**Background**

A university robotics laboratory tests formation control with mixed fleets. It needs a set of three small ground robots that move in different ways: a mecanum platform, an omni platform and a steered buggy. Overhead cameras track the robots, and a central computer commands them by radio. A small prototype workshop will build five sets a year.

**Goals**

- Carry 0.5 kg on the mecanum platform, 0.5 kg on the omni platform and 0.3 kg on the buggy.
- Mecanum and omni: 0.5 m/s in any direction on a flat floor, reached in half a second.
- Buggy: 3 m/s on the level, and a painted 20° ramp (friction about 0.5) with payload.
- Buggy: at least 25 mm of wheel travel, 25 mm of standing ground clearance under every part, and a turning circle within 1.2 m.
- Run for 15 minutes on a charge.
- Show the cameras the mecanum platform's position and heading, and the omni platform's position.

**Constraints**

- Each robot fits a 320 × 320 mm shelf bay, with battery leads tucked in and wheels straight. The mecanum platform also passes a 210 mm gap.
- No robot weighs more than 1.5 kg empty; one hand lifts it.
- Power comes from the laboratory's two-cell 7.4 V lithium packs with XT60 connectors.
- The cameras track retro-reflective domes 20 to 25 mm across.
- Each robot has a hand switch that cuts its drives, and stops by itself when the radio link is lost.
- Use is indoors and dry.
- Cost aim: 6,000 US dollars a set, shop work included.
- The workshop's tumbler takes only short, stiff pieces, and it has no machine for brushing sheet edges. Two technicians assemble with hand tools.

---

**What the three robots must push**

I size at the brief's limits: 2.0 kg for each platform with payload, 1.8 kg for the buggy. Reaching 0.5 m/s in half a second takes 1 m/s². With 5% rolling resistance a platform needs 2.0 × 1 + 0.05 × 19.6 = 3 N. The buggy's ramp needs 1.8 × 9.81 × sin 20° = 6 N.

**Wheels that never leave a gap**

The mecanum wheel is 65 mm across with nine rollers at 45°. Each roller's rubber covers about 42° of the rim and the pitch is 40°, so contact is continuous. Eight such rollers would sit 45° apart and leave gaps. The 48 mm omni wheel has two rows of four, offset by 45°; one row alone would bump.

The omni platform gets three wheels, not four. Three always touch the floor, while a fourth would need springing. The mecanum platform needs four and has a rigid frame, so an uneven floor unloads one wheel. I accept that in a laboratory.

**Gearmotors and the 210 mm gap**

Both platforms use bought 25 mm brushed gearmotors, 34:1 and 290 rpm, with Hall encoders. Brushless drives would cost more and bring nothing at 0.5 m/s.

On the mecanum platform the motors face each other in pairs. The short version is 46 mm long, so two fit between side walls 105 mm apart, with 13 mm between them. The long version would widen the robot to about 219 mm, which misses the gap.

The mecanum's worst direction is the diagonal, where two wheels do the work: 3 × 0.0325 / 2.83 = 0.034 N·m each, against 0.06 rated. The omni's worst wheel carries two thirds of the force: 0.67 × 3 × 0.024 = 0.048 N·m. It has room for the longer motor, rated at 0.08.

**Two platforms from folded sheet**

The mecanum chassis is one 1.5 mm aluminium sheet with five folds. Separate plates and brackets would add joints between the four motor faces. The sheet is too long and limp for the tumbler, so its open edges are broken on the mill. A printed PLA tray on top carries boards, pack and payload.

The omni's lower deck is also 1.5 mm sheet, with three motor faces folded down and lips folded in. Both omni decks need their edges broken on the mill too; the model doesn't show broken edges on them or on the mecanum chassis yet. Brass hexagon posts, 55 mm long, carry the upper deck and leave room for pack and board between. Five posts are fitted; the sixth pair of holes stays open.

Three domes on the mecanum stand 76, 101 and 126 mm apart. No two distances match, so the cameras read heading without doubt. The omni has one dome, and two spare holes.

**Why the buggy drives all four wheels**

On the ramp one driven axle, even with 60% of the weight, grips with 0.5 × 0.6 × 16.6 = 5 N. The ramp needs 6 N. So one 540-size brushed motor drives both axles through a centre shaft.

The ratio is 58/17 × 30/10 = 10.2. At 11,500 rpm and 45 mm tyre radius that gives 5.3 m/s without load. With 5% rolling resistance the ramp needs 7 N, which is 7 × 0.045 / 3 = 0.105 N·m at the centre shaft before gear losses. That is far under the 0.47 at stall but just over the 0.1 rated, so it stays open. Either the buyer names a climb short enough for the motor's heating, still to be worked out, or a stronger motor goes in.

The spur gear is acetal. The bevel gears are steel: at stall the 10-tooth pinion's tooth carries 0.47 / 0.0055 = 85 N, about 87 MPa at its root. The centre shaft can slide 1.5 mm each way in the front pinion's cup, so the chassis length does not set either bevel mesh.

The spur gear's hood drops over the shaft from above, so its front stays open over 14 × 24 mm, enough for a fingertip. A wall on the chassis closes this opening up to the gear's hub. It stands 2.3 mm clear of the gear and leaves no gap over 9 mm. As the buggy also starts by radio, it is still switched off before handling.

**Suspension that keeps the half shaft's length**

Lower arm, half shaft and upper link all span 49 mm outward and 13 mm down. They swing as parallelograms, so the half shaft needs no sliding joint. Its outer ball lies on the kingpin axis, so steering does not stretch it either. Full bump with 30° of lock bends the joint 35°; its cup is cut for 36°.

A single shock in the middle of the arm would cross the half shaft. One beside it would twist the arm. So each corner has two, 9 mm either side, with the shaft and upper link between them. They allow 19.5 mm of shock stroke, which is 29.6 mm at the wheel.

**Steering that gives way**

At walking pace the front tyres scrub with about 8.8 N × 10 mm = 0.09 N·m at a friction of 1. A standard 0.4 N·m servo turns two bellcranks. Between them and the servo sits a sprung cam that yields at an estimated 0.15 N·m, so a knock does not reach the servo's gears in full.

**Plastic pieces at five sets a year**

Moulds for the hubs, arms and gearboxes would never pay back at this volume. These pieces are sintered from PA12 powder, which also allows undercuts. Bearing seats in hubs and gearboxes are milled afterwards, each gearbox as a closed pair. Only the tyres and rollers are moulded, because they must be rubber. Half shafts, axles and cups are turned from free-cutting steel.

**Power, stop and leads**

Four motor bridges limited to 1.1 A draw 4.4 A, too much for a 0.5 A slide switch on the board. The switch therefore only grounds the gate of a MOSFET in the rail. On the omni a switch on the board would sit between the decks, slow to reach, so a rocker in the upper deck's edge grounds the gate through two thin leads. A reversed supply could overheat the boards, so each supply input begins with a MOSFET that stays off when plus and minus are swapped. The buggy has a 25 A rocker in its deck and a 15 A fuse. Mecanum and buggy share one design of autopilot board. Each gearmotor has one six-core lead for motor and encoder, led through a 14 mm grommet.

A pack lead chafed by a wheel would short ahead of the fuse, and a plug that hangs on its lead could bring it there. Hook patches therefore hold the battery plugs on the pack's strap, and the pack leads stay at least 10 mm clear of the wheels.

**Assembly and service**

Rollers are pinned into their hubs first. The mecanum chassis takes gearmotors, couplings and wheels, then the finished deck. The omni's lower deck takes its board first, then the drives, pack, posts and upper deck, whose switch lead is plugged in before it is screwed down. On the buggy, servo and bellcranks come first, then the two closed gearboxes with the centre shaft, motor, pack, brace, corners, shocks, bumper, wheels and deck. On all three the battery plugs come last. The buggy's deck lifts off after four spring clips and its leads are pulled.

**Check against the brief**

- **Payload:** 0.5, 0.5 and 0.3 kg are carried in the sizing; to be tested. On the mecanum deck only a 37 mm strip beside the autopilot is free; the buyer must say whether the payload fits it, and a fixing isn't in the model yet.
- **Platform speed:** about 0.6 m/s for both in the worst direction under full acceleration, by calculation; to be tested.
- **Buggy speed and ramp:** about 4.2 m/s at rated torque, and about 0.105 N·m on the ramp, just over the 0.1 rated, so the ramp stays open until heating or motor is settled; to be tested.
- **Wheel travel:** met, 29.6 mm.
- **Clearance:** met, 27.8 mm under the outer arm pivots and 34 mm under the pack's strap, which passes below the empty buggy's tub.
- **Turning circle:** met on geometry, about 1.05 m over the tyres at 30° and 24° of lock.
- **Running time:** about 80% of a pack is usable. The mecanum is worst, 1.04 Ah / 4.5 A = 14 minutes with every bridge at its limit and 0.1 A for the boards, but over 30 at rated torque, where a bridge draws about 0.4 A. The buggy's 1.76 Ah last 21 minutes at its rated 5 A, but less in hard driving; to be tested.
- **Size:** met. The mecanum is 249 × 187 mm, or about 255 mm long over a loop of motor lead, the omni fits a 285 mm circle, and the buggy is 284 × 194 mm.
- **Mass:** estimated at 1.0, 0.75 and 1.1 kg; to be weighed, and lifted with one hand.
- **Cameras:** met in number and size by three domes and one, each 23 mm across. Their drawn finish is plain grey paint; a retro-reflective coating must be specified.
- **Power source:** met, with 7.4 V packs and XT60 connectors on all three.
- **Stopping:** the hand switches are fitted, the omni's in its upper deck's edge; the stop on radio loss is to be tested.
- **Indoors and dry:** met; boards and gears are open, so it holds for no other place.
- **Cost:** not costed; parts and shop hours must be added up against the 6,000 dollars before release. Brushed motors, the shared board and plastic pieces without moulds serve it.

The weak spots are known. If the motor stalls against one axle, a half shaft's 2.6 mm neck sees 16 × 705 / (π × 2.6³) = 204 MPa in shear, close to yield, so it is likely to go first; it must change to a heat-treated steel such as 42CrMo4. In normal driving the tyres slip at under a third of that. The bevel gears are not hardened and will wear; if a running test shows too short a life, they need case-hardening steel. Hinge pins have 0.05 mm of play in their printed lugs from new. Near full lock the inner ball links pass the front gearbox with an estimated 0.3 mm to spare. Sintered pieces vary by about as much, so the gearbox must be cut back there.

design.py (build123d, millimetres) builds the pieces and their assembly, and ends with product, the parts list, where each made piece names the folder of its shop programs. Part 1 of 4:

FILE: design.py
"""Three laboratory ground robots: a mecanum platform (M), an omni platform (O) and a steered buggy (B).

Each vehicle has its own frame: x forward, y left, z up from the floor.
"""
from collections import defaultdict
from contextlib import contextmanager
from functools import cache
from math import acos, asin, atan2, cos, degrees, dist, hypot, pi, radians, sin, sqrt, tan

from build123d import *


M_AT = Pos(-410, 264) * Rot(0, 0, M_HEADING := -116.5)
O_AT = Pos(-70, 96) * Rot(0, 0, O_HEADING := 2.5)
B_AT = Pos(266, -62) * Rot(0, 0, B_HEADING := -125)

# ---------------------------------------------------------------- sizes: all three
SHEET, BEND_R = 1.5, 1.5
M3_CLEAR, M25_CLEAR = 3.4, 2.7
PILOT_22, PILOT_29 = 1.7, 2.3  # for ST2.2 and ST2.9 tapping screws
PRESS, RUN, LEAD = 0.05, 0.2, 0.3  # a pin's interference; running play in printed pieces; lead-in
ROLLER_PIN, DRIVE_PIN_HOLE = 2, 1.99  # a drive pin grips by its knurl
CORE_D, CORE_WALL, CORE_PROUD, PIN_SPOT_D = 3, 0.45, 0.4, 3  # a roller's brass bush keeps its rubber off pin and hub
MARKER_D, MARKER_RISE = 23, 10.5
PACK = (35, 72, 14)  # 2S 1300 mAh
STRAP_W, STRAP_T = 12, 1
XT60_PITCH, XT60_BACK, SOLDER_CUP_L, LEAD_SLEEVE = 7.2, 8, 4, (3.2, 4.4, 11)
GEARMOTOR_D, GEARMOTOR_BOSS, GEARMOTOR_HOLES = 25, 7, 17  # the face of the 25GA gearmotor
GEARMOTOR_SHAFT, GEARMOTOR_FLAT, GEARMOTOR_OUT = 4, 1.5, 12
GEARHEAD_L, SHORT_CAN_L, LONG_CAN_L, ENCODER_L, ENCODER_CAP_L = 21, 18, 23, 9, 23
COUPLING_D, COUPLING_HEX, COUPLING_TAP_L, SET_SCREW_AT = 12, 7, 8, 4
COUPLING_GAP = 4.5  # from the gearmotor's face, 0.6 clear of its screws, when the shaft is at the bottom of the bore
COUPLING_BORE_L = GEARMOTOR_OUT - COUPLING_GAP

# Boards: length, width, and where the parts that are pieces stand (piece, x, y, turn)
BOARD_T, BOARD_INSET, SPACER_L = 1.6, 3.5, 3
AUTOPILOT, DRIVER, OMNI_BOARD = (60, 46), (80, 56), (76, 58)
AUTOPILOT_PARTS = {"A1": ("Radio module", -4, 6.5, 180), "SW1": ("Switch", 25, -6, 90), "J1": ("Power socket", 17.5, -18.5, 0),
                   "J2": ("Servo socket", 6, -18.5, 0), "J3": ("Servo socket", -5.5, -18.5, 0), "J4": ("Servo socket", -17, -18.5, 0),
                   "J5": ("Bus socket", -2, 19.2, 0), "J6": ("Barrel jack", 26, 10, 0)}
DRIVER_PARTS = {"F1": ("Fuse", 34, 11, 90), "SW1": ("Switch", 24, 8, 90), "J1": ("Terminal block", 33.5, -9, 90),
                "J2": ("Power socket", 23, -8, 90), "J5": ("Bus socket", -35, 0, 90),
                "J11": ("Motor socket", 8, 23.5, 0), "J12": ("Motor socket", 8, -23.5, 180),
                "J13": ("Motor socket", -19, 23.5, 0), "J14": ("Motor socket", -19, -23.5, 180)}
OMNI_PARTS = {"A1": ("Radio module", 3, 18, 0), "F1": ("Covered fuse", -21, -1, 90), "J4": ("Power socket", 23, -11, 0),
              "J1": ("Terminal block", -31.5, 6, 270), "J2": ("Servo socket", 11, 1, 0), "J3": ("Servo socket", 25, 1, 0),
              "J11": ("Motor socket", 3, -24.5, 180), "J12": ("Motor socket", 22, -24.5, 180), "J13": ("Motor socket", -16, -24.5, 180)}
SOCKET_H = 8
JACK_PIN_HOLE, JACK_PINS = 1.6, [(-6.2, 0), (-0.2, 0), (-3.2, 4.7)]  # the PJ-102AH's centre pin, sleeve and switch contact
STOUT_PIN_HOLE, SWITCH_PINS, FUSE_PINS = 1.8, [(4.7 * k, 0) for k in (1, 0, -1)], [(x, y) for x in (4.96, -4.96) for y in (1.7, -1.7)]

# ---------------------------------------------------------------- sizes: mecanum platform
M_AXLE_X, M_WHEEL_Y = 80, 77
M_HALF, M_TOP, M_SKIRT = 54, 51.5, 16  # chassis: half width, top face, lower edge
M_CHEEK, M_NOSE, M_BROW, M_TAIL = 136, 128, 113, -113  # nose and cheeks slope at 45 degrees from the brow
M_SIDE_SLOT, M_NOSE_SLOT = (8, 25, 10, 4), (38, 21.5, 6, 3.4)  # offset, height, length, width
M_EDGE_BREAK = 0.3  # on the chassis's rim, cheeks and corner seams, where a hand lifts it
M_DECK_X, M_DECK_H, M_DECK_WALL = (-106, 128), 10.5, 2.1
M_DECK_TOP = M_TOP + M_DECK_H
M_DECK_SCREWS = [(x, y) for x in (98, -30, -100) for y in (44, -44)]
M_MARKERS = [(116, 42), (116, -34), (15, 42)]
M_CABLE_HOLES, M_CABLE_HOLE_D = [(-14, 39), (-14, -39)], 14
M_AUTOPILOT_AT, M_DRIVER_AT, M_PACK_X = Pos(66, 6), Pos(-10, 0), -75
M_COUPLING = (10, 30)  # collar, whole length
MEC_R, MEC_ROLLERS, MEC_PITCH_R, MEC_SLANT = 32.5, 9, 27, 45
MEC_ROLLER_L, MEC_PIN_L, MEC_PIN_STOP = 30, 38, 18.7  # over the bush; the pin's blind hole ends so far from the roller's middle
MEC_HALF, MEC_RING_R, MEC_DISH_R, MEC_DRUM_R = 16.5, 21.5, 16, 18.5
MEC_LUG, MEC_LUG_R = (25.2, 11.8), 4.2  # a lug's dome: along the roller's radius, and aside
MEC_WEB, MEC_WINDOWS = (10, 13.5), 8

# ---------------------------------------------------------------- sizes: omni platform
O_ARMS = (0, 120, 240)
O_TOP, O_SKIRT, O_FACE, O_FACE_W, O_LIP = 45, 9, 103, 48, 8
O_POST, O_POST_L, O_POST_HEX = (88, 17), 55, 5
O_ROOF, O_ROOF_NOSE = (93, 21), 107  # a corner of the upper deck; it reaches further over the first arm
O_ARM_HOLE = (77, 10)  # radius and diameter, in both decks
O_ROOF_TOP = O_TOP + O_POST_L + SHEET
O_MARKER_HOLES = [(37, 22), (-38, -48), (-45, 30)]  # the first carries the marker
O_SWITCH_AT = Pos(67, 29) * Rot(0, 0, -27.4)  # along the upper deck's edge, where a finger reaches it from above
O_PAD_AT, O_PAD = Pos(-2, 26) * Rot(0, 0, -4), (54, 44, 4)
O_BOARD_AT, O_PACK_AT = Pos(0, 0) * Rot(0, 0, 90), Pos(-49, 6)
O_MAT_T = 1  # keeps the pack off the bare metal
O_CABLE_HOLE, O_CABLE_HOLE_D = (20, -50), 14
O_WHEEL_X, O_COUPLING_X, O_COUPLING = 129, O_FACE - SHEET + COUPLING_GAP, (10.5, 30)
OMNI_R, OMNI_ROLLERS, OMNI_PITCH_R, OMNI_ROW = 24, 4, 18, 6.25
OMNI_ROLLER_L, OMNI_PIN_L, OMNI_PIN_STOP, OMNI_BODY_R, OMNI_HALF = 19.2, 25, 12, 23.2, 11.5
WASHER = (3.2, 7, 0.5)

# ---------------------------------------------------------------- sizes: buggy
B_AXLE_X, B_WHEEL_Y = 97, 80
TYRE_R, TYRE_HALF, TYRE_WALL, STUD, STUD_H, STUD_PITCHES = 45, 17, 2.4, 2.8, 1.8, 22
RIM_R, RIM_LIP_R, RIM_HALF, RIM_LIP, RIM_WALL, SPOKES = 31, 32.2, 16.5, 1.2, 1.7, 5
WHEEL_HEX = 12  # the 12 mm hexagon drive of model cars
B_FLOOR = (35, 37.5)
B_HALF, B_NECK = 45, 12.5
B_WALL_TOP, B_TUB_X = 44, (-71, 40)
# Drive line
SHAFT_Z, SHAFT_D, SHAFT_X, SHIM = 58, 5, (-82, 59.5), (5, 7, 0.5)
SMALL_BEARING, LARGE_BEARING = (5, 10, 4), (10, 15, 4)
SPUR_MODULE, SPUR_TEETH, MOTOR_TEETH, SPUR_W, SPUR_X = 0.6, 58, 17, 5, -64
SPUR_HUB_D, SPUR_L, SPUR_PIN_AT = 8.4, 11, 8
MOTOR_Y, MOTOR_X = -SPUR_MODULE * (SPUR_TEETH + MOTOR_TEETH) / 2, -54
MOTOR_D, MOTOR_L, MOTOR_BOSS, MOTOR_HOLES, MOTOR_SHAFT = 36, 50, 13, 25, 3.175  # the face of a 540 motor
MOTOR_BOSS_L, MOTOR_SHAFT_L = 4.5, 14.5
MESH_SETTING = 0.8  # the mount slides this far each way on its slots and those of the brace
MOUNT_T, MOUNT_W, MOUNT_FOOT, MOUNT_SCREWS = 2, 25, 18, [(-13.5, 7), (-13.5, -7)]
BEVEL_MODULE, CROWN_TEETH, PINION_TEETH, SIDE_TEETH, PLANET_TEETH = 1.25, 30, 10, 12, 8
BEVEL_PRESSURE, BEVEL_ADDENDUM, BEVEL_FOOT, ROOT_R = 22.5, 0.8, 0.85, 0.5  # heights in modules; the root fillet lies below the foot
SPUR_BACKLASH, END_FLOAT, FIT = 0.05, 0.05, 0.04  # a differential gear's float on its machined thrust face; play in a reamed bore
CASE_R, CASE_ROOM, CASE_HALF, CASE_BEARING = 12.6, 7.6, 9.5, 10
CASE_SCREWS = [(x, y) for x in (9.5, -9.5) for y in (3.9, -3.9)]
CASE_BORE, CASE_POCKET, CASE_CORNER = 16, (12.4, 16.9), 2
PLANET_PIN, PLANET_PIN_L = 2.5, 22
PINION_PIN_AT, PINION_HUB_D, PINION_BEARINGS = 21, 8.6, (23.5, 28.5)
# Steel bevel gears, greased: teeth, the mate's teeth, thinning of a tooth, toe, outside radius, back. The toe is a small gear's front face,
# and the radius of a large one's recess. With the motor stalled against one axle their roots bear about 90 MPa.
CROWN = (CROWN_TEETH, PINION_TEETH, 0.24, 14.4, 18.3, CASE_HALF)
PINION = (PINION_TEETH, CROWN_TEETH, -0.05, 14.4, 7, 18.6)
SIDE_GEAR = (SIDE_TEETH, PLANET_TEETH, 0.08, 5.5, 7.8, CASE_ROOM - END_FLOAT)
PLANET = (PLANET_TEETH, SIDE_TEETH, 0.06, 5.8, 5.5, CASE_POCKET[1] / 2 - END_FLOAT)
CROWN_FLOOR, SIDE_FLOOR, SIDE_HEX, CROWN_BUSH = 6, 5, 4, (5, 7, 5)
BOX_HALF_X, BOX_HALF_Y, BOX_TOP, BOX_NOSE = 21, 12, 80, PINION_BEARINGS[1] + SMALL_BEARING[2]
BOX_EAR_W, BOX_SKIN, CROWN_GAP = 6, 1, 0.8  # the skin parts a screw head's way from the crown wheel's room; the gap lies round its teeth
BOX_SCREWS = [(x, s * (CASE_BEARING + BOX_SKIN + BOX_EAR_W / 2)) for x in (16, -16) for s in (1, -1)]
BOX_FEET = [(x, y) for x in (17.5, -17.5) for y in (7, -7)]
BOX_PEGS = [(8, -5), (-8, -5)]
BOX_DOWELS, DOWEL_D, DOWEL_Z = [(17.5, -5), (-18.6, -9.5)], 2, (SHAFT_Z - 3.8, SHAFT_Z + 2.2)
TOP_SCREW_X, TOP_SCREW_Y, BOX_EAR, TOWER_HEEL = 14.5, 5.5, 3, 3.5
TOP_PILOT_L, TOP_PILOT_CHAMFER = 7.5, 0.6  # the chamfer round its floor keeps a wall of 1 over the crown wheel's room
CUP_D, CUP_BORE, CUP_MOUTH, CUP_FLOOR, CUP_SLOT = 11, 6.2, 3.8, 3.1, 2.2  # mouth and floor from the ball's centre
CUP_THROAT, CUP_BEND, CUP_NOTCH = 2, 36, (2.6, 4.1)  # bent so far, the neck clears the flare and both ends of the pin stay in their slots
BALL_D, BONE_D, OUTPUT_D, OUTPUT_SHOULDER = 6, 2.6, 5, 14.2
INPUT_AT, INPUT_FLOOR = 40, 4  # the centre shaft's pin behind the front axle; the shaft can slide 1.5 each way in its cup
HUB_BEARINGS, HEX_AT, AXLE_PIN_AT, AXLE_END = (5, 10), (14.2, 19), 15.4, 27  # outward from the kingpin
# Suspension: (y, z) of the inner pivots; arm, half shaft and upper link all span ARM
ARM = (49, -13)
ARM_L, ARM_DROOP = hypot(*ARM), degrees(atan2(ARM[1], ARM[0]))
ARM_IN, BONE_IN, LINK_IN = (16, 44), (21, SHAFT_Z), (16, 75)
KINGPIN_Y = BONE_IN[0] + ARM[0]
HINGE_PIN, PIN_THREAD_L, PIN_BOSS, EYE_D = 3, 7.5, 5, 6.4  # a boss lengthens the lug that takes a pin's thread
ARM_HALF, ARM_FORK, CARRIER_HALF, LINK_HALF, CLEVIS_HALF, LUG_HALF = 15, 14, 7.5, 2, 5, 20
FORK_BOSS, FORK_DEPTH, ARM_WEB = 17, 10, (-3, 2)
SHOCK_X, SHOCK_TOP, SHOCK_ON_ARM, SHOCK_EYE_W = 9, (20, 107), (34, 6), 4
SHOCK_ARM_R = hypot(*SHOCK_ON_ARM)
SHOCK_ARM_ANGLE = radians(ARM_DROOP) + atan2(SHOCK_ON_ARM[1], SHOCK_ON_ARM[0])
SHOCK_FOOT = (ARM_IN[0] + SHOCK_ARM_R * cos(SHOCK_ARM_ANGLE), ARM_IN[1] + SHOCK_ARM_R * sin(SHOCK_ARM_ANGLE))
SHOCK_L, STROKE, SAG = dist(SHOCK_TOP, SHOCK_FOOT), 19.5, 1.5  # as it stands; the way left in and out
SHOCK_LUG = SHOCK_X - SHOCK_EYE_W / 2 - 0.1
SHOCK_EYE_D, SLEEVE_D, SLEEVE_WALL, SLEEVE_L = 7.6, 4, 0.45, 2 * (SHOCK_X + RUN) + SHOCK_EYE_W  # the bolt clamps the sleeve, on which two eyes turn
# A shock, measured from its upper eye
CAP_HEX, CAP_AT, CAP_LIP, CAP_HOLE, CAP_THREAD = 12, (5, 14), 1.2, 7.8, (10, 0.75)
BODY_AT, BODY_D, BODY_BORE, BODY_FLOOR, SEAT_D = (8, 40.5), 9.5, 6.5, 34.5, 13
PISTON_L, ROD_D, ROD_L, ROD_THREAD_L = 3.5, 3, 36.5, 7
ORIFICE_D, ORIFICE_R = 0.9, 2.35
O_RING, GROOVE_D, GROOVE_AT, GLAND_D = (2.8, 1.5), 5.5, (37, 39), 6.2  # the ring is squeezed 17%, between the body's end wall and a pressed gland
GASKET_D, GASKET_T, GASKET_GAP = 9, 1, 0.8  # the cap is drawn a quarter turn past touching
SPRING_AT, SPRING_D, SPRING_WIRE, SPRING_FREE, SPRING_COILS = (17, 61.5), 12.4, 0.9, 50, 12  # eight carry the 9.5 N of sprung weight as drawn
# Steering
CRANK_X, CRANK_Y, CRANK_Z, CRANK_D, CRANK_PIN_Z = 58, 22, (40.2, 88), 6.5, B_FLOOR[0] + 1.2
DRAG_ARM, DRAG_Z, TIE_ARM, TIE_Z = 11, 43.7, 16, 61.5
STEER_ARM, STEER_BOSS = (-21, -3), 3.5
KNUCKLE_HALF, CARRIER_H, CARRIER_Y, CARRIER_WINDOW, HUB_D = 10.5, 14.5, (-13, -6), (11.6, 13.4, 4), 15
CARRIER_POST = (10.5, 9.2)  # half its width beside the window, and where the steering arm passes
SAVER_Z, SAVER_D, SAVER_CAM, SAVER_LIFT = 65, 9.6, 6, 5  # the ramps rise over 90 degrees; the hub meets the clip at 75, below their crests
SAVER_SEAT, SAVER_SPRING, SAVER_COILS = 73.5, (11, 0.9, 12, 20.5), 4  # spring: outer, wire, fitted, free; 14 N, and 22 N at full lift
SERVO_X, SERVO_OUT_X, SERVO_Z, SERVO_EAR, SERVO_H = 26, 16, 36.2, (26.6, 29.1), 36
SERVO_HOLES = [(x, y) for x in (24, -24) for y in (5, -5)]  # standard servo, 48 x 10
SERVO_GROMMET = (3, 6.5, (3, 7))  # where its lead leaves the end face: length, width, heights
HORN_R, HORN_Z, FLAT_LINK_T, SERVO_SWING = 13, (73, 79), 2.5, 35
STEP_L = FLAT_LINK_T + 2 * RUN  # the shoulder of a step screw
BALL_RISE, BALL_LINK_L, BALL_LINK_THREAD = 3.3, 14, 7
TIE_IN = (CRANK_X + TIE_ARM, CRANK_Y, TIE_Z + BALL_RISE)
TIE_OUT = (B_AXLE_X + STEER_ARM[0], KINGPIN_Y + STEER_ARM[1], TYRE_R + STEER_BOSS + BALL_RISE)
SERVO_LINK = [(x, -CRANK_Y - HORN_R, z + BALL_RISE) for x, z in ((SERVO_OUT_X, HORN_Z[1]), (CRANK_X, SAVER_SEAT))]
TIE_ROD_L, SERVO_LINK_L = (round(dist(*balls) - 2 * (BALL_LINK_L - BALL_LINK_THREAD)) for balls in ((TIE_IN, TIE_OUT), SERVO_LINK))
# Upper works
BRACE_T, BRIDGE_Z = 2.5, (CRANK_Z[1] + RUN, 93)
BRIDGE_HOLE, BRIDGE_SLOT = HINGE_PIN + 0.1, 0.2  # the servo crank's pin stands in a hole, the idler's in a slot this much longer each way
HOOD_X, HOOD_Y, HOOD_LOW, HOOD_WALL = (-73.6, -58.4), (-37.4, 21), 39, 1.2
BUMPER_X, BUMPER_HALF, BUMPER_Z, BUMPER_BAR, BUMPER_SCREWS = 30, 37, (65, 80, 90), 4, [(26, 7), (26, -7)]
MAIN_FUSE_AT, TAP_FUSE_AT = (-45, 3), (-2, -8.5)
MAIN_SWITCH_AT, MAIN_SWITCH = (-42, -16), (19, 13, 11)  # in the deck, where a finger reaches it from above
POST_X, POST_Y, POST_D, POST_TOP = 70, 19, 5, 125
B_DECK, B_DECK_Z = (158, 62, 3), 115
CLIP_WIRE = 1
CLIP_Z = B_DECK_Z + B_DECK[2] + CLIP_WIRE / 2
B_AUTOPILOT_AT = Pos(36, 0) * Rot(0, 0, -90)
B_PACK, B_PACK_AT = (34, 87, 20), Pos(-7, 23.5) * Rot(0, 0, 90)  # 2S 2200 mAh
ESC, ESC_AT, RECEIVER, RECEIVER_AT = (34, 26, 18), (-4, 10), (22, 28, 14), (50, 0)

# ---------------------------------------------------------------- features that many pieces use
CUT = Mode.SUBTRACT
UP = (Align.CENTER, Align.CENTER, Align.MIN)
BOTH = (1, -1)


def block(x, y, z, mode=Mode.ADD):
    """A box; each size is (from, to), or a width about zero."""
    spans = [s if isinstance(s, tuple) else (-s / 2, s / 2) for s in (x, y, z)]
    with Locations(tuple(sum(s) / 2 for s in spans)):
        Box(*(abs(b - a) for a, b in spans), mode=mode)


def ends(x, y, z):
    """The two ends of a line along the axis whose coordinate is given as (from, to)."""
    return [Vector(*(c[k] if isinstance(c, tuple) else c for c in (x, y, z))) for k in (0, 1)]


def boss(d, x, y, z, mode=Mode.ADD):
    a, b = ends(x, y, z)
    with Locations(Plane(a, z_dir=b - a)):
        Cylinder(d / 2, (b - a).length, align=UP, mode=mode)


def hole(d, x, y, z):
    boss(d, x, y, z, CUT)


def seat(d, x, y, z):
    """A hole with a lead-in at its first end."""
    a, b = ends(x, y, z)
    hole(d, x, y, z)
    with Locations(Plane(a, z_dir=b - a)):
        Cone(d / 2 + LEAD, d / 2 - LEAD, 2 * LEAD, align=UP, mode=CUT)


def outline(plane, corners, r=0):
    with BuildSketch(plane) as sketch:
        with BuildLine():
            Polyline(*corners, close=True)
        make_face()
        if r:
            fillet(sketch.vertices(), r)
    return sketch.sketch


def bar(plane, a, b, width):
    """A strip with round ends about a and b."""
    with BuildSketch(plane) as sketch:
        SlotCenterPoint(((a[0] + b[0]) / 2, (a[1] + b[1]) / 2), b, width)
    return sketch.sketch


def hexagon(flats, turn=30):
    with BuildSketch() as sketch:
        RegularPolygon(flats / 2, 6, major_radius=False, rotation=turn)
    return sketch.sketch


def plate(sketch, axis, span, mode=Mode.ADD):
    """Extrudes a sketch that lies through the origin over a span along the axis."""
    a, b = span if isinstance(span, tuple) else (-span / 2, span / 2)
    extrude(sketch.moved(Pos(axis.direction * a)), b - a, dir=axis.direction, mode=mode)


def turned(profile, mode=Mode.ADD):
    """Revolves (radius, z) corners about z."""
    revolve(outline(Plane.XZ, profile), Axis.Z, mode=mode)


def closed(profile):
    return [(0, profile[0][1]), *profile, (0, profile[-1][1])]


def mirrored(half):
    """A whole outline from the corners of its half at positive first coordinates."""
    return [*half, *((-u, v) for u, v in reversed(half))]


def folded(plane, outer, t=SHEET, r=BEND_R):
    """The section of a bent sheet whose outer face runs clockwise through these corners."""
    points = [Vector(*p) for p in outer]
    normals = [(b - a).normalized().rotate(Axis.Z, -90) for a, b in zip(points, points[1:])]
    inner = [p + (m + n) * (t / (1 + m.dot(n))) for p, m, n in zip(points, normals[:1] + normals, normals + normals[-1:])]
    with BuildSketch(plane) as sketch:
        with BuildLine():
            Polyline(*inner, *reversed(points), close=True)
        make_face()
        for corners, radius in ((points[1:-1], r + t), (inner[1:-1], r)):
            fillet([v for v in sketch.vertices() if any((Vector(v) - c).length < 0.01 for c in corners)], radius)
    return sketch.sketch


def flank(module, teeth, pressure, tip, root, thinning):
    """Root, start of the involute, pitch point and tip of a tooth that points along y."""
    pitch_r = module * teeth / 2
    base_r, root_r = pitch_r * cos(radians(pressure)), pitch_r - root * module
    points = []
    for r in (root_r, max(base_r, root_r + module / 4), pitch_r, pitch_r + tip * module):
        roll = acos(min(base_r / r, 1))
        half = (pi * module / 2 - thinning) / (2 * pitch_r) + tan(radians(pressure)) - radians(pressure) - tan(roll) + roll
        points.append((r * sin(half), r * cos(half)))
    return points


def spur_teeth(teeth):
    one = mirrored(flank(SPUR_MODULE, teeth, 20, 1, 1.25, SPUR_BACKLASH))
    rim = [[Vector(p).rotate(Axis.Z, 360 * k / teeth - 90) for p in one] for k in range(teeth)]
    edges = []
    for p, following in zip(rim, rim[1:] + rim[:1]):
        edges += [Edge.make_line(p[0], p[1]), Edge.make_three_point_arc(*p[1:4]), Edge.make_line(p[3], p[4]),
                  Edge.make_three_point_arc(*p[4:7]), Edge.make_line(p[6], p[7]), Edge.make_line(p[7], following[0])]
    return Face(Wire(edges))


def cone_angle(gear, height=0):
    """Half the angle of a bevel gear's cone that lies so many modules above its pitch cone."""
    teeth, mate = gear[:2]
    return atan2(teeth, mate) + atan2(2 * height, hypot(teeth, mate))


def bevel_blank(gear):
    """(radius, z) from the toe along the tip cone to the back; the apex is the origin."""
    teeth, mate, _, toe, outside, back = gear
    slope = tan(cone_angle(gear, BEVEL_ADDENDUM))
    return [(toe, toe / slope) if teeth > mate else (toe * slope, toe), (outside, outside / slope), (outside, back)]


def bevel_flank(gear, heel):
    """Foot, start, pitch point and tip of the spherical involute beside the gap on x, just beyond the toe or the heel."""
    teeth, mate, thinning, toe, outside, back = gear
    foot, pitch, tip = (cone_angle(gear, height) for height in (-BEVEL_FOOT, 0, BEVEL_ADDENDUM + 0.1))
    base = asin(sin(pitch) * cos(radians(BEVEL_PRESSURE)))
    rolled = lambda cone: acos(cos(cone) / cos(base)) / sin(base) - acos(tan(base) / tan(cone)) if cone > base else 0
    points = []
    for cone in (foot, max(base, (3 * foot + pitch) / 4), pitch, tip):
        half = (pi / 2 + thinning / BEVEL_MODULE) / teeth + rolled(cone) - rolled(pitch)
        ray = Vector(sin(cone) * cos(half), sin(cone) * sin(half), cos(cone))
        if teeth > mate:
            points.append(ray * (outside + 2 * ROOT_R if heel else toe * cos(pi / teeth)) / ray.X)
        else:
            points.append(ray * (back + 0.1 if heel else toe - 0.05) / ray.Z)
    return points


def bevel_gap(gear, heel):
    """The section of that gap, with the fillets that the cutter leaves."""
    foot, *involute = bevel_flank(gear, heel)
    square = Vector(1, 0, 0) if gear[0] > gear[1] else Vector(0, 0, 1)
    rim = [Vector(-sin(turn), cos(turn) - 1) * ROOT_R for turn in (pi / 2, pi / 4, 0)]
    side = [foot + p - foot * (p.dot(square) / foot.dot(square)) for p in rim] + involute
    other = [Vector(p.X, -p.Y, p.Z) for p in side]
    above = (side[-1] + other[-1]) - (side[-2] + other[-2]) / 2
    edges = [Edge.make_line(side[0], other[0])]
    for p in (side, other):
        edges += [Edge.make_three_point_arc(*p[:3]), Edge.make_line(*p[2:4]), Edge.make_three_point_arc(*p[3:]), Edge.make_line(p[-1], above)]
    return Face(Wire(edges))


def bevel_teeth(gear, phase=0):
    """A straight bevel gear about z. Phase 0 has a gap on x, 0.5 a tooth."""
    with BuildPart() as gap:
        loft([bevel_gap(gear, heel) for heel in (False, True)], ruled=True)
    with BuildPart() as wheel:
        turned(closed(bevel_blank(gear)))
        with PolarLocations(0, gear[0], 360 * phase / gear[0]):
            add(gap.part, mode=CUT)
    return wheel.part


def board_holes(size, at=Pos()):
    return [tuple((at * Pos(i * (size[0] / 2 - BOARD_INSET), k * (size[1] / 2 - BOARD_INSET))).position)[:2] for i in BOTH for k in BOTH]


def strap_slots(pack, at):
    """The two slots that a pack's strap passes."""
    with BuildSketch() as sketch:
        with Locations(*(at * Pos(s * (pack[0] + STRAP_T) / 2, 0) for s in BOTH)):
            SlotOverall(STRAP_W + 3, 2.4, rotation=90)
    return sketch.sketch


# ---------------------------------------------------------------- standard parts
def cross_recess(d, top):
    for x, y in ((0.55 * d, 0.14 * d), (0.14 * d, 0.55 * d)):
        block(x, y, (top - 0.2 * d, top), CUT)


def make_pan_screw(d, length, head_d, head_h, tapping=False):
    point = [(0.1 * d, -length), (d / 2, 0.8 * d - length)] if tapping else [(0.38 * d, -length), (d / 2, 0.12 * d - length)]
    with BuildPart() as screw:
        turned(closed([*point, (d / 2, 0), (head_d / 2, 0), (head_d / 2, head_h)]))
        fillet(screw.edges().filter_by(GeomType.CIRCLE).sort_by(Axis.Z)[-1], 0.55 * head_h)
        cross_recess(head_d, head_h)
    return screw.part


def make_sunk_screw(d, length, head_d, tapping=True):
    point = [(0.1 * d, -length), (d / 2, 0.8 * d - length)] if tapping else [(0.4 * d, -length), (d / 2, 0.1 * d - length)]
    with BuildPart() as screw:
        turned(closed([*point, (d / 2, (d - head_d) / 2), (head_d / 2, 0)]))
        if tapping:
            cross_recess(0.8 * head_d, 0)
        else:
            plate(hexagon(2), Axis.Z, (-1.3, 0), CUT)
    return screw.part


def make_step_screw():
    with BuildPart() as screw:
        step = -STEP_L
        turned(closed([(0.6, step - 4.5), (1.1, step - 3.8), (1.1, step), (1.5, step), (1.5, 0), (2.75, 0), (2.75, 1), (1.9, 1.8)]))
        cross_recess(5, 1.8)
    return screw.part


def make_screw_pin(d, length):
    """The hinge pin of model cars: smooth, with a larger thread at its top that forms its own in the plastic."""
    r, thread_r = (d - 0.05) / 2, d / 2 + 0.25
    top = [(d / 2 + 1, 0), (d / 2 + 1, 0.9), (d / 2 + 0.4, 1.5)]
    with BuildPart() as pin:
        turned(closed([(r - LEAD, -length), (r, LEAD - length), (r, -PIN_THREAD_L), (thread_r, LEAD - PIN_THREAD_L), (thread_r, 0), *top]))
        plate(hexagon(1.5), Axis.Z, (0, 1.5), CUT)
    return pin.part


def make_set_screw(d, length):
    with BuildPart() as screw:
        turned(closed([(d / 2 - LEAD, -length), (d / 2, LEAD - length), (d / 2, 0)]))
        plate(hexagon(d / 2), Axis.Z, (-1.2, 0), CUT)
    return screw.part


def make_nut(d, flats, height, collar=0):
    with BuildPart() as nut:
        plate(hexagon(flats), Axis.Z, (0, height))
        if collar:
            turned(closed([(0.47 * flats, height), (0.4 * flats, height + collar)]))
        hole(d, 0, 0, (0, height + collar))
    return nut.part


def make_pin(d, length):
    with BuildPart() as pin:
        Cylinder(d / 2, length, align=UP)
        chamfer(pin.edges().filter_by(GeomType.CIRCLE), d / 10)
    return pin.part


def make_ring(bore, outside, width):
    with BuildPart() as ring:
        Cylinder(outside / 2, width, align=UP)
        Hole(bore / 2)
    return ring.part


def make_o_ring():
    bore, cord = O_RING
    with BuildPart() as ring:
        Torus((bore + cord) / 2, cord / 2)
    return ring.part


def make_inner_ring(bore, outside, width):
    return make_ring(bore, bore + 0.32 * (outside - bore), width)


def make_outer_ring(bore, outside, width):
    return make_ring(bore + 0.32 * (outside - bore) + 0.1, outside, width)


def make_e_clip():
    with BuildPart() as clip:
        Cylinder(5.5, 0.7, align=UP)
        Hole(2.5)
        plate(outline(Plane.XY, mirrored([(2.05, 0), (2.05, 2), (3.5, 6)])), Axis.Z, (0, 0.7), CUT)
    return clip.part


def make_body_clip():
    hug = (POST_D + CLIP_WIRE) / 2
    with BuildPart() as clip:
        with BuildLine() as wire:
            Line((0, 6), (0, -9))
            ThreePointArc((0, -9), (hug / 2, -9 - hug / 2), (hug, -9))
            FilletPolyline((hug, -9), (hug, 1), (hug - 1.4, 3.4), (hug, 6), radius=1.2)
        with BuildSketch(Plane((0, 6, 0), z_dir=(0, -1, 0))):
            Circle(CLIP_WIRE / 2)
        sweep(path=wire.wire())
    return clip.part


def make_grommet():
    r = M_CABLE_HOLE_D / 2
    with BuildPart() as grommet:
        turned([(r - 1.5, 1.2), (r + 0.7, 1.2), (r + 0.7, 0), (r, 0), (r, -SHEET), (r + 0.5, -SHEET), (r - 0.2, -SHEET - 1.2), (r - 1.5, -SHEET - 1.2)])
    return grommet.part


# ---------------------------------------------------------------- bought units
def make_gearhead():
    """The spur gearhead of a 25 mm gearmotor: its face at z = 0."""
    with BuildPart() as head:
        boss(GEARMOTOR_D, 0, 0, (-GEARHEAD_L, 0))
        boss(GEARMOTOR_BOSS, 0, 0, (0, 2.5))
        chamfer(head.edges().sort_by(Axis.Z)[-1], LEAD)
        for z in (-3, 2.5 - GEARHEAD_L):  # seams between the end plates and the sleeve
            turned([(GEARMOTOR_D / 2, z - 0.3), (GEARMOTOR_D / 2 - 0.4, z), (GEARMOTOR_D / 2, z + 0.3)], CUT)
        hole(GEARMOTOR_SHAFT + 0.03, 0, 0, (-8, 2.5))
        for s in BOTH:
            hole(3, s * GEARMOTOR_HOLES / 2, 0, (-5, 0))
    return head.part


def make_gearmotor_shaft():
    with BuildPart() as shaft:
        boss(GEARMOTOR_SHAFT - 0.03, 0, 0, (-7.9, GEARMOTOR_OUT))
        chamfer(shaft.edges().sort_by(Axis.Z)[-1], LEAD)
        block((GEARMOTOR_FLAT, 3), 6, (4, GEARMOTOR_OUT), CUT)
    return shaft.part


def make_can(length):
    with BuildPart() as can:
        boss(GEARMOTOR_D - 0.6, 0, 0, (-GEARHEAD_L - length, -GEARHEAD_L))
        fillet(can.edges().filter_by(GeomType.CIRCLE), 0.8)
    return can.part


def make_encoder():
    """Board, magnet disc, two Hall sensors and the socket"""
    top = -GEARHEAD_L - SHORT_CAN_L
    with BuildPart() as encoder:
        boss(GEARMOTOR_D - 1, 0, 0, (top - 2, top))
        boss(3, 0, 0, (top - 4, top))
        boss(12, 0, 0, (top - ENCODER_L + 2, top - 4))
        for s in BOTH:
            block((7 * s, 8.5 * s), 4, (top - 6, top - 2))
        block(14, (6.5, 9.5), (top - ENCODER_L + 2, top - 2))
    return encoder.part


def make_encoder_cap():
    top = -GEARHEAD_L - LONG_CAN_L
    with BuildPart() as cap:
        boss(GEARMOTOR_D + 1, 0, 0, (top - ENCODER_CAP_L, top))
        fillet(cap.edges().sort_by(Axis.Z)[0], 1.5)
        block(10, (3, 8), (top - ENCODER_CAP_L - 1.5, top - ENCODER_CAP_L))
    return cap.part


def make_pack(size):
    with BuildPart() as pack:
        Box(*size, align=UP)
        fillet(pack.edges(), 2)
    return pack.part


def make_strap(pack, floor):
    with BuildPart() as strap:
        with BuildSketch(Plane.XZ):
            with Locations((0, (pack[2] - floor) / 2)):
                RectangleRounded(pack[0] + 2 * STRAP_T, pack[2] + floor + 2 * STRAP_T, 1 + STRAP_T)
                RectangleRounded(pack[0], pack[2] + floor, 1, mode=CUT)
        extrude(amount=STRAP_W / 2, both=True)
    return strap.part


def xt60_section(inset=0):
    """The square end, toward x, is plus; the chamfered end is minus."""
    w, h = 8 - inset, 4 - inset
    return outline(Plane.XY, [(w, h), (2.6 - w, h), (-w, h - 2.6), (-w, 2.6 - h), (2.6 - w, -h), (w, -h)], 0.4)


def make_xt60(male):
    """Its leads leave at z = -8; a mated pair meets at z = 8 of the plug."""
    with BuildPart() as plug:
        plate(xt60_section(), Axis.Z, (-XT60_BACK, 8 if male else 0))
        plate(xt60_section(0.8 if male else 0.85), Axis.Z, (0.3, 8) if male else (0, 7.5), CUT if male else Mode.ADD)
        for s in BOTH:
            boss(3.5, s * XT60_PITCH / 2, 0, (0.3, 7.5), Mode.ADD if male else CUT)
            block(9, (3.5 * s, 4 * s), (-6.5, -1.5), CUT)
            if male:
                boss(LEAD_SLEEVE[0] + PRESS, s * XT60_PITCH / 2, 0, (-XT60_BACK - SOLDER_CUP_L, -XT60_BACK))
    return plug.part


def make_socket(length, width, height=SOCKET_H):
    """A keyed, shrouded header with its plug in it."""
    with BuildPart() as socket:
        block(length, width, (0, height - 1.5))
        block(length - 1.2, width - 1.2, (height - 1.5, height))
        block(length / 3, (width / 2 - 0.5, width / 2), (2, height), CUT)
    return socket.part


def make_bus_socket():
    with BuildPart() as socket:
        add(make_socket(22, 5))
        with Locations((0, 2.5, 3.6)), GridLocations(2, 0, 10, 1):
            Box(1, 1.8, 4.4, mode=CUT)  # the contacts' windows
    return socket.part


def make_terminal_block():
    with BuildPart() as terminal:
        plate(outline(Plane.YZ, [(-4.9, 0), (4.9, 0), (4.9, 7), (3, 11), (-3, 11), (-4.9, 7)]), Axis.X, 10.2)
        for s in BOTH:
            hole(3.6, 2.54 * s, 0, (9, 11))
            hole(3.6, 2.54 * s, (-4.9, -2), 4)
    return terminal.part


def make_fuse():
    with BuildPart() as fuse:
        block(16, 6.6, (0, 7.5))
        block(11, 3.8, (7.5, 19))
        fillet(fuse.edges().group_by(Axis.Z)[-1], 0.8)
    return fuse.part


def make_switch():
    with BuildPart() as switch:
        block(12.8, 6.8, (0, 7))
        block((0, 4), 4, (7, 11.5))
    return switch.part


def make_main_switch(panel=B_DECK[2]):
    """A snap-in rocker switch: the panel's face at z = 0, two blade terminals below."""
    length, width, depth = MAIN_SWITCH
    with BuildPart() as switch:
        block(length, width, (-depth, 0))
        block(length + 2, width + 2, (0, 2))
        plate(outline(Plane.XZ, [(-7, 2), (7, 2), (7, 5.5), (0, 3.4), (-7, 2.8)]), Axis.Y, width - 3)
        for s in BOTH:
            plate(outline(Plane.XZ, [(s * length / 2, -panel), (s * (length / 2 + 0.6), -panel), (s * length / 2, 2 - depth)]), Axis.Y, 6)
            block((3.1 * s, 3.9 * s), 6.3, (-depth - 6, -depth))
    return switch.part


def make_barrel_jack():
    """For a 5.5 x 2.1 plug, which enters from x."""
    with BuildPart() as jack:
        block((-7, 4), 8.6, (0, 6.3))
        boss(8, (-7, 4), 0, 6.3)
        block((4, 7.5), 9, (0, 11))
        hole(6.3, (-2, 7.5), 0, 6.3)
        boss(2, (-2, 6), 0, 6.3)
    return jack.part


def make_radio_module():
    """An Arduino Nano ESP32 on two socket strips, 2.54 pitch."""
    with BuildPart() as module:
        for s in BOTH:
            block(38.6, (6.35 * s, 8.9 * s), (0, 10.5))
            with Locations((0, 8.9 * s, 4.5)), GridLocations(2.54, 0, 14, 1):
                Box(0.6, 0.6, 7, mode=CUT)
        block(43.2, 17.8, (10.5, 12))
        block((-20.5, -7), 10, (12, 14))
        block((15, 22.5), 9, (12, 15))
    return module.part


def make_board(size, parts):
    with BuildPart() as board:
        with BuildSketch():
            RectangleRounded(*size, 2)
            with Locations(*board_holes(size)):
                Circle(M25_CLEAR / 2, mode=CUT)
            for reference, (_, x, y, turn) in parts.items():
                for pin in {"SW1": SWITCH_PINS, "F1": FUSE_PINS, "J6": JACK_PINS}.get(reference, ()):
                    with Locations(Pos(x, y) * Rot(0, 0, turn) * Pos(pin)):
                        Circle((JACK_PIN_HOLE if reference == "J6" else STOUT_PIN_HOLE) / 2, mode=CUT)
        extrude(amount=BOARD_T)
    return board.part


def make_autopilot_board():
    return make_board(AUTOPILOT, AUTOPILOT_PARTS)


def make_driver_board():
    return make_board(DRIVER, DRIVER_PARTS)


def make_omni_board():
    return make_board(OMNI_BOARD, OMNI_PARTS)


def make_motor():
    with BuildPart() as motor:
        boss(MOTOR_D - 0.2, 0, 0, (-MOTOR_L, 0))
        fillet(motor.edges().filter_by(GeomType.CIRCLE), 1.2)
        boss(MOTOR_BOSS, 0, 0, (0, MOTOR_BOSS_L))
        boss(10, 0, 0, (-MOTOR_L - 2.5, -MOTOR_L))
        hole(MOTOR_SHAFT + 0.05, 0, 0, (-MOTOR_L, MOTOR_BOSS_L))
        for s in BOTH:
            hole(3, s * MOTOR_HOLES / 2, 0, (-5, 0))
            block((6 * s, 10 * s), (-12.3, -11.7), (-MOTOR_L - 4, -MOTOR_L))  # terminal
            block(9, (16.6 * s, 18 * s), (-44, -38), CUT)  # cooling slot
    return motor.part


def make_motor_shaft():
    with BuildPart() as shaft:
        boss(MOTOR_SHAFT - 0.015, 0, 0, (0.1 - MOTOR_L, MOTOR_SHAFT_L))
        block((1.25, 2), 4, (MOTOR_BOSS_L + 1, MOTOR_SHAFT_L), CUT)
    return shaft.part


def make_servo():
    with BuildPart() as servo:
        block(40, 20, (0, SERVO_H))
        block(54, 18, SERVO_EAR)
        fillet(servo.edges().filter_by(Axis.Z).filter_by(lambda e: e.length > 20), 0.9)
        block((-20 - SERVO_GROMMET[0], -20), *SERVO_GROMMET[1:])
        hole(6, SERVO_OUT_X - SERVO_X, 0, (SERVO_H - 6, SERVO_H))
        for x, y in SERVO_HOLES:
            hole(M3_CLEAR, x, y, SERVO_EAR)
    return servo.part


def spline(d):
    """The servo's 25-tooth spline."""
    return outline(Plane.XY, [tuple(Vector(d / 2 - 0.25 * (k % 2), 0).rotate(Axis.Z, 7.2 * k))[:2] for k in range(50)])


def make_servo_shaft():
    with BuildPart() as shaft:
        boss(5.9, 0, 0, (-5.9, 0.6))
        plate(spline(5.9), Axis.Z, (0.6, 4))
        hole(3, 0, 0, (-2, 4))
    return shaft.part


def make_speed_controller():
    with BuildPart() as esc:
        Box(*ESC, align=UP)
        fillet(esc.edges().filter_by(Axis.Z), 1.5)
        with Locations((0, 0, ESC[2])), GridLocations(4, 0, 7, 1):
            Box(2.4, ESC[1], 14, mode=CUT)
    return esc.part


def make_receiver():
    with BuildPart() as receiver:
        Box(*RECEIVER, align=UP)
        fillet(receiver.edges().filter_by(Axis.Z), 1.5)
        block((-RECEIVER[0] / 2, 2 - RECEIVER[0] / 2), 12, (3, 11), CUT)
    return receiver.part


def make_ball_link():
    """The socket of an M3 ball link; its shank points along x."""
    with BuildPart() as link:
        boss(8.2, 0, 0, (-1.4, 1.4))
        block((0, 6), 4, 2.8)
        boss(5, (5.5, BALL_LINK_L), 0, 0)
        Sphere(3.04, mode=CUT)
        hole(3, (BALL_LINK_L - BALL_LINK_THREAD - 0.8, BALL_LINK_L), 0, 0)
    return link.part


def make_pivot_ball():
    with BuildPart() as ball:
        Sphere(3)
        boss(3.4, 0, 0, (-BALL_RISE, BALL_RISE))
        Hole(1.15)
    return ball.part


# ---------------------------------------------------------------- pieces of both platforms
def make_marker():
    with BuildPart() as marker:
        with Locations((0, 0, MARKER_RISE)):
            Sphere(MARKER_D / 2)
        split(bisect_by=Plane.XY)
        seat(PILOT_29, 0, 0, (0, 10))
    return marker.part


def make_coupling(collar, length):
    with BuildPart() as coupling:
        Cylinder(COUPLING_D / 2, collar, align=UP)
        chamfer(coupling.edges().sort_by(Axis.Z)[0], LEAD)
        plate(hexagon(COUPLING_HEX), Axis.Z, (collar, length))
        turned([(COUPLING_HEX / 2 - LEAD, length), (COUPLING_HEX / 2 + 1, length), (COUPLING_HEX / 2 + 1, length - 1 - LEAD)], CUT)
        seat(GEARMOTOR_SHAFT, 0, 0, (0, COUPLING_BORE_L))
        hole(2.5, 0, 0, (0, length))
        hole(3, 0, 0, (length - COUPLING_TAP_L, length))
        hole(3, (0, COUPLING_D), 0, SET_SCREW_AT)
    return coupling.part


def make_mecanum_coupling():
    return make_coupling(*M_COUPLING)


def make_omni_coupling():
    return make_coupling(*O_COUPLING)


def make_barrel(length, waist_r, end_r, bore):
    with BuildPart() as roller:
        with BuildSketch(Plane.XZ):
            with BuildLine():
                ThreePointArc((end_r, -length / 2), (waist_r, 0), (end_r, length / 2))
                Polyline((end_r, length / 2), (bore / 2, length / 2), (bore / 2, -length / 2), (end_r, -length / 2))
            make_face()
        revolve(axis=Axis.Z)
    return roller.part


def roller_pin_hole(length, stop):
    """About a roller's middle: the pin enters from -z at a spot face with a lead-in, and stops on the hole's floor."""
    r, mouth = (ROLLER_PIN - PRESS) / 2, stop - length
    with BuildPart() as room:
        turned(closed([(PIN_SPOT_D / 2, mouth - 3), (PIN_SPOT_D / 2, mouth), (r + LEAD, mouth), (r, mouth + LEAD), (r, stop)]))
    return room.part

def gearmotor_face():
    with BuildSketch() as face:
        Circle(GEARMOTOR_BOSS / 2 + 0.1)
        with GridLocations(GEARMOTOR_HOLES, 0, 2, 1):
            Circle(M3_CLEAR / 2)
    return face.sketch


# ---------------------------------------------------------------- mecanum platform
M_CHIN = M_TOP - (M_NOSE - M_BROW)
M_BEND = BEND_R + SHEET
M_RELIEF = M_TOP - M_BEND - 1  # the floor of the reliefs at the sides' corners
M_FLAT_X = (M_TAIL + M_BEND, M_BROW - M_BEND * tan(radians(22.5)))  # the top between its bends


def mecanum_side():
    """A side of the chassis below its bend, as (x, z)."""
    top, relief = M_TOP - M_BEND, M_RELIEF
    with BuildSketch() as side:
        Polygon((M_TAIL, M_SKIRT), (M_CHEEK, M_SKIRT), (M_CHEEK, M_TOP - M_CHEEK + M_BROW), (M_BROW + M_TOP - relief, relief), (M_FLAT_X[1], relief),
                (M_FLAT_X[1], top), (M_FLAT_X[0], top), (M_FLAT_X[0], relief), (M_TAIL, relief), align=None)
        fillet(side.vertices().filter_by(lambda v: v.Y <= M_CHIN), M_BEND)
        with Locations(*((s * M_AXLE_X, MEC_R) for s in BOTH)):
            add(gearmotor_face(), mode=CUT)
        with Locations(*((s * M_SIDE_SLOT[0], M_SIDE_SLOT[1]) for s in BOTH)):
            SlotOverall(*M_SIDE_SLOT[2:], rotation=90, mode=CUT)
    return side.sketch


def mecanum_top_holes():
    with BuildSketch() as holes:
        with Locations(*M_DECK_SCREWS):
            Circle(M3_CLEAR / 2)
        with Locations(*M_CABLE_HOLES):
            Circle(M_CABLE_HOLE_D / 2)
    return holes.sketch


def make_mecanum_chassis():
    with BuildPart() as chassis:
        spine = [(M_TAIL, M_SKIRT), (M_TAIL, M_TOP), (M_BROW, M_TOP), (M_NOSE, M_CHIN), (M_NOSE, M_SKIRT)]
        plate(folded(Plane.XZ, spine), Axis.Y, 2 * (M_HALF - M_BEND))
        for s in BOTH:
            edge = outline(Plane.XZ.offset(-s * (M_HALF - M_BEND)), [(M_FLAT_X[0], M_TOP), (M_FLAT_X[1], M_TOP), (M_FLAT_X[1], M_TOP - SHEET), (M_FLAT_X[0], M_TOP - SHEET)])
            revolve(edge, Axis((0, s * (M_HALF - M_BEND), M_TOP - M_BEND), (-s, 0, 0)), 90)
            plate(Plane.XZ * mecanum_side(), Axis.Y, (s * (M_HALF - SHEET), s * M_HALF))
        plate(mecanum_top_holes(), Axis.Z, (M_TOP - SHEET, M_TOP), CUT)
        with BuildSketch(Plane.YZ.offset(M_NOSE)):
            with Locations(*((s * M_NOSE_SLOT[0], M_NOSE_SLOT[1]) for s in BOTH)):
                SlotOverall(*M_NOSE_SLOT[2:], rotation=90)
        extrude(amount=-SHEET, mode=CUT)
    return chassis.part


def make_mecanum_deck():
    """A ribbed tray, open below."""
    (back, front), wall = M_DECK_X, M_DECK_WALL
    under = (0, M_DECK_H - wall)
    board_screws = board_holes(AUTOPILOT, M_AUTOPILOT_AT) + board_holes(DRIVER, M_DRIVER_AT)
    with BuildPart() as deck:
        block(M_DECK_X, 2 * M_HALF, (0, M_DECK_H))
        fillet(deck.edges().filter_by(Axis.Z), 3)
        chamfer(deck.edges().group_by(Axis.Z)[-1], 0.4)
        block((back + wall, front - wall), 2 * (M_HALF - wall), under, CUT)
        for x in (-52, 0, 55, 104):
            block((x - 0.8, x + 0.8), 2 * (M_HALF - wall), under)
        for x, y in M_DECK_SCREWS:
            boss(9, x, y, under)
            hole(M3_CLEAR, x, y, (0, M_DECK_H))
        for x, y in board_screws:
            boss(6, x, y, (3, under[1]))
            hole(PILOT_22, x, y, (3, M_DECK_H))
        for x, y in M_MARKERS:
            hole(M3_CLEAR, x, y, (0, M_DECK_H))
        for x, y in M_CABLE_HOLES:
            seat(M_CABLE_HOLE_D, x, y, (M_DECK_H, 0))
        plate(strap_slots(PACK, Pos(M_PACK_X, 0)), Axis.Z, (under[1], M_DECK_H), CUT)
    return deck.part


def mecanum_rollers(hand):
    """Where the rollers lie in a hub that turns about z."""
    return [Rot(0, 0, 360 * k / MEC_ROLLERS) * Pos(MEC_PITCH_R, 0, 0) * Rot(-hand * MEC_SLANT, 0, 0) for k in range(MEC_ROLLERS)]


@cache
def make_left_mecanum_hub():
    """Both flanges and the drum are sintered as one piece"""
    reach, aside = MEC_LUG
    with BuildPart() as lug:
        with BuildSketch():
            with BuildLine():
                Polyline((reach + MEC_LUG_R, 0), (12, 0), (12, MEC_LUG_R), (reach, MEC_LUG_R))
                RadiusArc((reach, MEC_LUG_R), (reach + MEC_LUG_R, 0), MEC_LUG_R)
            make_face()
        revolve(axis=Axis.X)
        plate(outline(Plane.XY, [(17, -9.5), (21, -9.5), (reach + 1.5, -2), (17, -2)]), Axis.Z, (0.3, 3))  # web to the ring
    with BuildPart() as hub:
        with BuildSketch(Plane.XZ) as section:
            inner = MEC_HALF - 7
            Polygon((MEC_DISH_R, -MEC_HALF), (MEC_RING_R, -MEC_HALF), (MEC_RING_R, -inner), (MEC_DRUM_R, 3 - inner), (MEC_DRUM_R, inner - 3),
                    (MEC_RING_R, inner), (MEC_RING_R, MEC_HALF), (MEC_DISH_R, MEC_HALF), align=None)
            fillet(section.vertices().filter_by(lambda v: abs(v.Y) > inner + 1), 1.4)
        revolve(axis=Axis.Z)
        with PolarLocations(0, MEC_ROLLERS), Locations(*(Rot(flip, 0, 0) * Pos(0, aside, aside) for flip in (0, 180))):
            add(lug.part)
        hole(2 * MEC_DISH_R, 0, 0, (-MEC_HALF, MEC_HALF))
        boss(2 * MEC_DISH_R + 1, 0, 0, (MEC_WEB[0] + 1, MEC_WEB[1]))
        with BuildSketch(Plane.XY.offset(MEC_WEB[0])):
            with PolarLocations(0, MEC_WINDOWS):
                add(outline(Plane.XY, [(6.3, -0.7), (13.6, -2.9), (13.6, 2.9), (6.3, 0.7)], 0.6))
        extrude(amount=5, mode=CUT)
        turned([(MEC_DISH_R - 1, MEC_WEB[1]), (MEC_DISH_R - 0.8, MEC_WEB[1] - 0.7), (MEC_DISH_R, MEC_WEB[1] - 0.7), (MEC_DISH_R, MEC_WEB[1])], CUT)  # seam round the spokes
        boss(12, 0, 0, (-8, MEC_WEB[1]))
        plate(hexagon(COUPLING_HEX + RUN, 0), Axis.Z, (-8, MEC_WEB[0]), CUT)
        turned(closed([(4.5, -8), (3.5, -7)]), CUT)
        hole(M3_CLEAR, 0, 0, MEC_WEB)
        with Locations(*mecanum_rollers(1)):
            add(make_barrel(MEC_ROLLER_L + 2 * LEAD, MEC_R - MEC_PITCH_R + 0.7, 5, 1), mode=CUT)
            add(roller_pin_hole(MEC_PIN_L, MEC_PIN_STOP), mode=CUT)
    return hub.part


def make_right_mecanum_hub():
    with BuildPart() as hub:
        add(make_left_mecanum_hub())
        mirror(about=Plane.XZ, mode=Mode.REPLACE)
    return hub.part


def make_mecanum_roller():
    end_r = MEC_R - hypot(MEC_PITCH_R, MEC_ROLLER_L / 2 * sin(radians(MEC_SLANT)))
    return make_barrel(MEC_ROLLER_L - 2 * CORE_PROUD, MEC_R - MEC_PITCH_R, end_r, CORE_D)


def make_roller_core():
    return make_ring(CORE_D - 2 * CORE_WALL, CORE_D, MEC_ROLLER_L)


# ---------------------------------------------------------------- omni platform
def on_arms(x, y):
    """The points (x, -y) and (x, y) of each arm, counter-clockwise."""
    return [tuple(Vector(x, s * y).rotate(Axis.Z, arm))[:2] for arm in O_ARMS for s in (-1, 1)]


def omni_floor():
    """The lower deck between its bends."""
    with BuildSketch() as floor:
        Polygon(*on_arms(O_FACE - M_BEND, O_FACE_W / 2), align=None)
        with Locations(*on_arms(*O_POST)):
            Circle(M3_CLEAR / 2, mode=CUT)
        with PolarLocations(O_ARM_HOLE[0], len(O_ARMS)):
            Circle(O_ARM_HOLE[1] / 2, mode=CUT)
        with Locations(O_CABLE_HOLE):
            Circle(O_CABLE_HOLE_D / 2, mode=CUT)
        with Locations(*board_holes(OMNI_BOARD, O_BOARD_AT)):
            Circle(M25_CLEAR / 2, mode=CUT)
        add(strap_slots(PACK, O_PACK_AT), mode=CUT)
    return floor.sketch


def make_omni_lower_deck():
    with BuildPart() as flange:
        plate(folded(Plane.XZ, [(O_FACE - O_LIP, O_TOP), (O_FACE, O_TOP), (O_FACE, O_SKIRT), (O_FACE - O_LIP, O_SKIRT)]), Axis.Y, O_FACE_W)
        plate(Plane.YZ * Pos(0, OMNI_R) * gearmotor_face(), Axis.X, (O_FACE - SHEET, O_FACE), CUT)
    with BuildPart() as deck:
        plate(omni_floor(), Axis.Z, (O_TOP - SHEET, O_TOP))
        with PolarLocations(0, len(O_ARMS)):
            add(flange.part)
    return deck.part


def make_omni_upper_deck():
    with BuildPart() as deck:
        with BuildSketch():
            add(outline(Plane.XY, on_arms(O_ROOF_NOSE, O_ROOF[1])[:2] + on_arms(*O_ROOF)[2:], 2))
            with Locations(O_SWITCH_AT):
                Rectangle(MAIN_SWITCH[0] + RUN, MAIN_SWITCH[1] + RUN, mode=CUT)
            with Locations(*on_arms(*O_POST), *O_MARKER_HOLES):
                Circle(M3_CLEAR / 2, mode=CUT)
            with PolarLocations(O_ARM_HOLE[0], len(O_ARMS)):
                Circle(O_ARM_HOLE[1] / 2, mode=CUT)
        extrude(amount=SHEET)
    return deck.part


POST_TAP_L = 8


def make_post():
    with BuildPart() as post:
        plate(hexagon(O_POST_HEX, 0), Axis.Z, (0, O_POST_L))
        for end, way in ((0, 1), (O_POST_L, -1)):
            hole(3, 0, 0, (end, end + way * POST_TAP_L))
            hole(2.5, 0, 0, (end, end + way * (POST_TAP_L + 1.5)))
    return post.part


def make_foam_pad():
    """The pad on the upper deck that takes a sensor under trial."""
    length, width, thick = O_PAD
    with BuildPart() as pad:
        corners = [(-length / 2, 0), (0, 0), (0, -width / 2), (length / 2 - 4, -width / 2), (length / 2 - 4, 0), (length / 2, 0), (length / 2, width / 2), (-length / 2, width / 2)]
        plate(outline(Plane.XY, corners, 1), Axis.Z, (0, thick))
    return pad.part


def make_pack_mat():
    with BuildPart() as mat:
        with BuildSketch():
            RectangleRounded(*PACK[:2], 3)
        extrude(amount=O_MAT_T)
    return mat.part


def omni_rollers():
    step = 360 / OMNI_ROLLERS
    return [Rot(0, 0, step * (k + (row < 0) / 2)) * Pos(OMNI_PITCH_R, 0, row * OMNI_ROW) * Rot(90, 0, 0) for row in BOTH for k in range(OMNI_ROLLERS)]


OMNI_WEB = (O_COUPLING_X + O_COUPLING[1] - O_WHEEL_X, OMNI_HALF - 1)


def make_omni_hub():
    with BuildPart() as hub:
        for row in BOTH:
            boss(2 * OMNI_BODY_R, 0, 0, (row * (2 * OMNI_ROW - OMNI_HALF), row * OMNI_HALF))
        fillet(hub.edges().filter_by(GeomType.CIRCLE), 4)
        boss(22, 0, 0, (-2, 2))
        with Locations(*omni_rollers()):
            with Locations((3, 0, 0)):
                Box(2 * (OMNI_R - OMNI_PITCH_R) + 7.2, 2 * OMNI_ROW - 1, OMNI_ROLLER_L + 2 * RUN, mode=CUT)
            add(roller_pin_hole(OMNI_PIN_L, OMNI_PIN_STOP), mode=CUT)
        turned(closed([(4.2, OMNI_WEB[1]), (5, OMNI_HALF)]), CUT)
        turned([(7.2, OMNI_HALF), (7.5, OMNI_HALF - 0.6), (8.5, OMNI_HALF - 0.6), (8.8, OMNI_HALF)], CUT)
        with Locations((0, 0, OMNI_HALF)), PolarLocations(16, OMNI_ROLLERS, 180 / OMNI_ROLLERS):
            Cylinder(1.1, 1.6, mode=CUT)  # a dimple in each spoke
        plate(hexagon(COUPLING_HEX + RUN), Axis.Z, (-OMNI_HALF, OMNI_WEB[0]), CUT)
        turned(closed([(4.5, -OMNI_HALF), (3.5, 1 - OMNI_HALF)]), CUT)
        hole(M3_CLEAR, 0, 0, OMNI_WEB)
    return hub.part


def make_omni_roller():
    length = OMNI_ROLLER_L - 2 * CORE_PROUD
    return make_barrel(length, OMNI_R - OMNI_PITCH_R, sqrt(OMNI_R**2 - length**2 / 4) - OMNI_PITCH_R, CORE_D)


def make_omni_core():
    return make_ring(CORE_D - 2 * CORE_WALL, CORE_D, OMNI_ROLLER_L)


# ---------------------------------------------------------------- buggy: frame
def at_both_ends(points):
    """Points given about the front axle, and their twins at the rear."""
    return [(s * (B_AXLE_X + x), s * y) for s in BOTH for x, y in points]


BUMPER_FEET = [(B_AXLE_X + x, y) for x, y in BUMPER_SCREWS]
MOUNT_FEET = [(MOTOR_X + x, MOTOR_Y + y) for x, y in MOUNT_SCREWS]
BRACE_SCREWS = at_both_ends([(-TOP_SCREW_X, s * TOP_SCREW_Y) for s in BOTH])
BRACE_END = B_AXLE_X - TOP_SCREW_X + 4
